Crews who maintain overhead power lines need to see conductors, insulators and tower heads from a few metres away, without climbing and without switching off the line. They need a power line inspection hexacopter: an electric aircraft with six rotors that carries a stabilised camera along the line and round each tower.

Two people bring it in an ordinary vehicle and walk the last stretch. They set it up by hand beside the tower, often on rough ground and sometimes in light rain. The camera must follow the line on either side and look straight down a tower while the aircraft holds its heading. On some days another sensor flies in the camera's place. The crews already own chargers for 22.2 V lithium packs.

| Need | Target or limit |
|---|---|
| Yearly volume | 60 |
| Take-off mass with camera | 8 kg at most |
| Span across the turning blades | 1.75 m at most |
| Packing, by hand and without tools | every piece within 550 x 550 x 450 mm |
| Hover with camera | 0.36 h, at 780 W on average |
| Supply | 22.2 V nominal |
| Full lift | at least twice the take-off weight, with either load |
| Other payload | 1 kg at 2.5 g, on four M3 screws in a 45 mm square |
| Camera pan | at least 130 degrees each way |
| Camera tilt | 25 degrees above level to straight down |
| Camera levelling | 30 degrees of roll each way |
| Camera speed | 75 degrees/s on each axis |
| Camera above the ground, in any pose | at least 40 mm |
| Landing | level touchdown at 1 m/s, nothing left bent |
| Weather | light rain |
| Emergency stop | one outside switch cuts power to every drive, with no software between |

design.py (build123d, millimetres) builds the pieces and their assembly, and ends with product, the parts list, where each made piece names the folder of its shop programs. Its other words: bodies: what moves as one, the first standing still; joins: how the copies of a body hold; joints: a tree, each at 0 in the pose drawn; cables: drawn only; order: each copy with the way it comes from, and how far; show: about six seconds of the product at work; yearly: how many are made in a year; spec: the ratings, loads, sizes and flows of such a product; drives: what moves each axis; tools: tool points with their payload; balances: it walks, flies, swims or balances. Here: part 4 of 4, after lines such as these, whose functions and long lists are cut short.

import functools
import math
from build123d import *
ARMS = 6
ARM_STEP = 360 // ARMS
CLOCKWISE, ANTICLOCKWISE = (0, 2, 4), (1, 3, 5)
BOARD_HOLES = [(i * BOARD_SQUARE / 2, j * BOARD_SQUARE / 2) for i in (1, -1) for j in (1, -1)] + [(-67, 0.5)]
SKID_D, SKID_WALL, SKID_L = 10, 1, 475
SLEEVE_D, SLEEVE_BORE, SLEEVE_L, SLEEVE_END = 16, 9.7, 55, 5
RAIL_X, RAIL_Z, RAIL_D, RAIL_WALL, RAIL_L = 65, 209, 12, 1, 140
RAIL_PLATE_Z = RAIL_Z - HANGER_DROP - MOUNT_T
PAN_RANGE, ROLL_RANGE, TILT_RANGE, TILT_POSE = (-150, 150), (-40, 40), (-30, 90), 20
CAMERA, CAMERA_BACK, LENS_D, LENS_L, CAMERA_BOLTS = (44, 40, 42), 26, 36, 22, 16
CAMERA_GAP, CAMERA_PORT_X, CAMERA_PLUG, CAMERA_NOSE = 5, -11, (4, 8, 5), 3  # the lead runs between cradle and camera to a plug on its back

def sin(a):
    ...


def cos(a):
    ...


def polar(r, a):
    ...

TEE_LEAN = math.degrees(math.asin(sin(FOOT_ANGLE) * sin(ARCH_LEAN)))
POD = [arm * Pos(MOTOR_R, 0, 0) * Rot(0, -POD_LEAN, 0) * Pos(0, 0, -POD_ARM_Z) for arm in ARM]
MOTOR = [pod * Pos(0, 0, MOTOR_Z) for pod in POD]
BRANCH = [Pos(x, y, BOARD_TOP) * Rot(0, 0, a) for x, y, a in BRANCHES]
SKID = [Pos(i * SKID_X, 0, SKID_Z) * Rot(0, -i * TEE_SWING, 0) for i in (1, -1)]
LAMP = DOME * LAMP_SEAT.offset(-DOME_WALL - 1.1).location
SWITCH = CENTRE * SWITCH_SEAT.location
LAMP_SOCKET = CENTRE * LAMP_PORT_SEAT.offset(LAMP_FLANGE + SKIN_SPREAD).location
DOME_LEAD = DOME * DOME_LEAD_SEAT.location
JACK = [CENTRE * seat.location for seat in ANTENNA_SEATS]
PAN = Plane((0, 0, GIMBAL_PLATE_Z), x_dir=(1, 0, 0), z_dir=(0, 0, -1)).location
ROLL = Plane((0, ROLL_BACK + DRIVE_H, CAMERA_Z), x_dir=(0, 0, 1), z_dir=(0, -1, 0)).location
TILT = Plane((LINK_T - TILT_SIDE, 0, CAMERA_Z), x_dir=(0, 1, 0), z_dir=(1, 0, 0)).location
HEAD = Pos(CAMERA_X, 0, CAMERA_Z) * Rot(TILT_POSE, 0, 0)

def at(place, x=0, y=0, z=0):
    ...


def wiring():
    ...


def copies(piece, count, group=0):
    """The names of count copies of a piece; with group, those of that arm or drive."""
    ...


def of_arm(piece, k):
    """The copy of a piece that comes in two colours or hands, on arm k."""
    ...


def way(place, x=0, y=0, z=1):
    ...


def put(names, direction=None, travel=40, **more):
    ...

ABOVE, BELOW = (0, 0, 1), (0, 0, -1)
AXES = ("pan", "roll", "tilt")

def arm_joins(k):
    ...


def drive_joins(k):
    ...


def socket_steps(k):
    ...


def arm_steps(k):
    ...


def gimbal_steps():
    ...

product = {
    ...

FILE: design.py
    # Screws in tapped holes, but for the dome's, have a dry locking patch; key pins and outer bearing rings go in with retaining compound, switch and jacks with sealant. These are not listed
    "joins": [
        ["Upper skin-1", "Lower skin-1", "glue"], ["Floor plate-1", "Lower skin-1", "glue"], ["Hatch ring-1", "Upper skin-1", "glue"], ["Dome gasket-1", "Upper skin-1", "glue"], ["Vent cap-1", "Dome-1", "glue"], ["Status lamp-1", "Dome-1", "glue"],
        ["Grommet-1", "Lower skin-1", "snap"], ["Lead sleeve-1", "Upper skin-1", "press"], ["Lead sleeve-2", "Dome-1", "press"], ["Lamp socket-1", "Lower skin-1", "glue"],
        *[[name, "Deck-1", "glue"] for name in ("Battery pad-1", *copies("End pad", 2))], *[[name, "Dome-1", "glue"] for name in copies("Dome spacer", ARMS)],
        ["Battery socket-1", "Power board-1", "solder"],  # by pins that aren't drawn
        ["Battery plug-1", "Battery socket-1", "press"], ["Lamp plug-1", "Lamp socket-1", "press"], ["Camera plug-1", "Camera-1", "press"],  # held by their spring contacts, and pulled by hand
        ["Band liner-1", "Upper skin-1", "glue"], ["Band liner-1", "Lower skin-1", "glue"], ["Mast clamp-1", "Band liner-1", "clamp"], ["Mast-1", "Mast clamp-1", "glue"], ["Satellite receiver-1", "Mast-1", "glue"],
        *[[name, "Floor plate-1", "press"] for name in (*copies("Deck post", 4), *copies("Board post", len(BOARD_HOLES)))],  # clinched, with heads that aren't drawn
        *[[name, plate, "press"] for nut, count, plate in (("Hatch nut", ARMS, "Hatch ring-1"), ("Gear nut", 8, "Floor plate-1"), ("Payload nut", 6, "Rail plate-1")) for name in copies(nut, count)],  # clinched from the side away from the screw
        *[[name, other, "tie"] for name in copies("Battery strap", 2) for other in ("Battery-1", "Deck-1")],  # drawn tight through a buckle and closed by hook and loop
        *[[name, other, "glue"] for name in copies("Damping pad", 4) for other in ("Flight controller-1", "Deck-1")],
        *[[name, other, "snap"] for name in copies("Damper", 4) for other in ("Rail plate-1", "Gimbal plate-1")],
        *[join for k in range(4) for join in ([f"Gear bracket-{k + 1}", f"Leg arch-{k % 2 + 1}", "clamp"], [f"Gear bracket-{k + 1}", f"Rail-{k // 2 + 1}", "clamp"], [f"Rail hanger-{k + 1}", f"Rail-{k // 2 + 1}", "clamp"],
                                              [f"Skid tee-{k + 1}", f"Leg arch-{k % 2 + 1}", "glue"], [f"Skid sleeve-{k + 1}", f"Skid-{k // 2 + 1}", "press"])],
        *[join for k in range(ARMS) for join in arm_joins(k)],
        *[join for k in range(3) for join in drive_joins(k)],
    ],
    "joints": [
        *[{"name": f"rotor {k + 1}", "type": "hinge", "on": "frame", "moves": f"rotor {k + 1}", "at": list(at(MOTOR[k])), "axis": way(MOTOR[k])} for k in range(ARMS)],
        {"name": "pan", "type": "hinge", "on": "frame", "moves": "pan", "at": list(at(PAN)), "axis": [0, 0, 1], "range": list(PAN_RANGE)},
        {"name": "roll", "type": "hinge", "on": "pan", "moves": "roll", "at": list(at(ROLL)), "axis": [0, 1, 0], "range": list(ROLL_RANGE)},
        {"name": "tilt", "type": "hinge", "on": "roll", "moves": "tilt", "at": list(at(TILT)), "axis": [1, 0, 0], "range": [end - TILT_POSE for end in TILT_RANGE]},
    ],
    # Rotors: 0.028 N m an ampere, so 0.45 N m at 16 A and 0.65 at 23 A; 5,700 rpm. Gimbal: direct drives of 0.17 N m an ampere, so 0.15 N m at 0.9 A and 0.25 at 1.5 A.
    "drives": [
        *[{"joint": f"rotor {k + 1}", "by": [f"Stator-{k + 1}", f"Magnet ring-{k + 1}"], "rated": 0.45, "peak": 0.65, "speed": 34200, "brake": False} for k in range(ARMS)],
        *[{"joint": axis, "by": [f"Drive stator-{k + 1}", f"Drive magnet ring-{k + 1}"], "rated": 0.15, "peak": 0.25, "speed": 90, "brake": False} for k, axis in enumerate(AXES)],
    ],
    "tools": [{"on": "Camera-1", "at": list(at(HEAD, 0, CAMERA_BACK - CAMERA[1] - LENS_L)), "payload_kg": 0}, {"on": "Rail plate-1", "at": [0, 0, RAIL_PLATE_Z], "payload_kg": 1}],
    "cables": wiring(),
    "order": [
        {"group": "floor", "steps": [put("Floor plate-1"), put([*copies("Deck post", 4), *copies("Board post", len(BOARD_HOLES))], BELOW, 25), put(copies("Gear nut", 8), ABOVE, 10)]},
        {"group": "hatch ring", "steps": [put("Hatch ring-1"), put(copies("Hatch nut", ARMS), BELOW, 10)]},
        {"group": "upper skin", "steps": [put("Upper skin-1"), put("@hatch ring", BELOW, 45), put("Arming switch-1", way(SWITCH, z=-1), 12), put("Switch nut-1", way(SWITCH), 12), put("Dome gasket-1", ABOVE, 10),
                                          put("Lead sleeve-1", ABOVE, 10)]},
        {"group": "power board", "steps": [put("Power board-1"), put([*copies("Branch fuse", ARMS), *copies("Branch socket", ARMS), "Battery socket-1"], ABOVE, 15)]},
        {"group": "deck", "steps": [put("Deck-1"), put(["Battery pad-1", "Telemetry radio-1", "Command receiver-1", *copies("Damping pad", 4)], ABOVE, 15), put(copies("Radio screw", 4), BELOW, 15), put("Flight controller-1", ABOVE, 20),
                                    put("End pad-1", (0, -1, 0), 10), put("End pad-2", (0, 1, 0), 10)]},
        {"group": "dome", "steps": [put("Dome-1"), put("Vent cap-1", ABOVE, 15), put("Status lamp-1", way(LAMP, z=-1), 15), put("Lead sleeve-2", way(DOME_LEAD), 10),
                                    put(copies("Dome spacer", ARMS), BELOW, 10), put(copies("Dome screw", ARMS), ABOVE, 25)]},
        {"group": "mast", "steps": [put("Mast clamp-1"), put("Mast-1", ABOVE, 15), put("Satellite receiver-1", ABOVE, 15)]},
        {"group": "rail plate", "steps": [put("Rail plate-1"), put(copies("Payload nut", 6), ABOVE, 10), put(["Video transmitter-1", *copies("Rail hanger", 4)], ABOVE, 15), put([*copies("Transmitter screw", 2), *copies("Hanger screw", 4)], BELOW, 25),
                                          put(copies("Rail", 2), (0, -1, 0), RAIL_L), put(["Gear bracket-1", "Gear bracket-3"], (0, 1, 0)), put(["Gear bracket-2", "Gear bracket-4"], (0, -1, 0)), put(copies("Pinch screw", 4), BELOW, 20)]},
        *gimbal_steps(),
        put("Lower skin-1"), put("@floor", ABOVE), put("Grommet-1", BELOW, 10), put("Lamp socket-1", way(LAMP_SOCKET), 15),
        *[put(f"Seam strap-{k + 1}", (*polar(-1, (k + 0.5) * ARM_STEP), 0.5), 20) for k in range(ARMS)],
        *[step for k in range(ARMS) for step in socket_steps(k)],
        *[step for k, place in enumerate(JACK) for step in (put(f"Antenna jack-{k + 1}", way(place, z=-1), 15), put(f"Jack nut-{k + 1}", way(place), 15))],
        put("@upper skin", ABOVE),
        put("@power board", ABOVE, 80), put(copies("Board screw", len(BOARD_HOLES)), ABOVE, 80),
        *[put(f"Branch plug-{k + 1}", path=[way(place, 8, 0, 0), [0, 0, 20], way(place, -20, 0, 0), [0, 0, 60]]) for k, place in enumerate(BRANCH)],
        put("@deck", ABOVE, 70), put(copies("Deck screw", 4), ABOVE, 70),
        put(copies("Gear spacer", 8), BELOW, 10), put(copies("Arch saddle", 4), BELOW, 15), put(copies("Leg arch", 2), BELOW, 15), put("@rail plate", BELOW), put(copies("Gear screw", 8), BELOW),
        *[put(f"Skid tee-{2 * k + m + 1}", way(place, 0, j * sin(TEE_LEAN), -cos(TEE_LEAN)), 30) for k, place in enumerate(SKID) for m, j in enumerate((1, -1))],
        put(copies("Skid", 2), (0, -1, 0), SKID_L), put(["Skid sleeve-1", "Skid sleeve-3"], (0, 1, 0), SLEEVE_L), put(["Skid sleeve-2", "Skid sleeve-4"], (0, -1, 0), SLEEVE_L),
        *[step for k, (i, place) in enumerate(zip((1, -1), SKID)) for step in (put(copies("Tee screw", 2, k), way(place, i, 0, 0), 20), put(copies("Tee nut", 2, k), way(place, -i, 0, 0), 10))],
        put("Band liner-1", in_place="wound"), put("@mast", (1, 0, 0), 100), put("Band screw-1", (0, -1, 0), 15), put("Band nut-1", (0, 1, 0), 10),
        *[step for k in range(ARMS) for step in arm_steps(k)],
        put("@gimbal", BELOW, 30), put(copies("Drop pin", 2), BELOW, 30), put(copies("Drop screw", 2), BELOW, 35),
        put("Camera-1", (1, 0, 0), 60), put(copies("Camera screw", 2), way(HEAD), 10), put("Camera plug-1", path=[way(HEAD, 0, CAMERA_NOSE + 0.5, 0), [50, 0, 0]]),
        put("Video antenna-1", way(JACK[0]), 15), put("Telemetry antenna-1", way(JACK[1]), 15), put("Command antenna-1", way(JACK[2]), 6),
        put("Battery-1", ABOVE, 70), put(copies("Battery strap", 2), in_place="threaded"), put("Battery plug-1", ABOVE, 70),
        put("@dome", ABOVE), put("Lamp plug-1", way(LAMP_SOCKET), 7),
        *[step for k in range(ARMS) for step in (put(of_arm("Propeller", k), way(POD[k]), 15), put(f"Prop plate-{k + 1}", way(POD[k]), 15), put(copies("Prop screw", 2, k), way(POD[k]), 25))],
    ],
    "show": [{"move": {**{f"rotor {k + 1}": turns * (-360 if k in CLOCKWISE else 360) for k in range(ARMS)}, **dict(zip(AXES, pose))}, "seconds": seconds, "steady": True}
             for turns, pose, seconds in ((2, (0, 0, -45), 1), (6, (0, 0, 65), 1.5), (9, (80, 20, 10), 1), (14, (-80, -20, 10), 1.5), (17, (0, 0, 0), 1))],
    "spec": {"grams": 7000, "volts": 22.2, "watts": 780, "run_hours": 0.36,
             "loads": [{"on": "Motor seat-1", "newtons": 27, "way": way(POD[0])}, {"on": "Rail plate-1", "newtons": 25, "way": list(BELOW)}, {"on": "Arch saddle-1", "newtons": 160, "way": list(BELOW)}]},
}
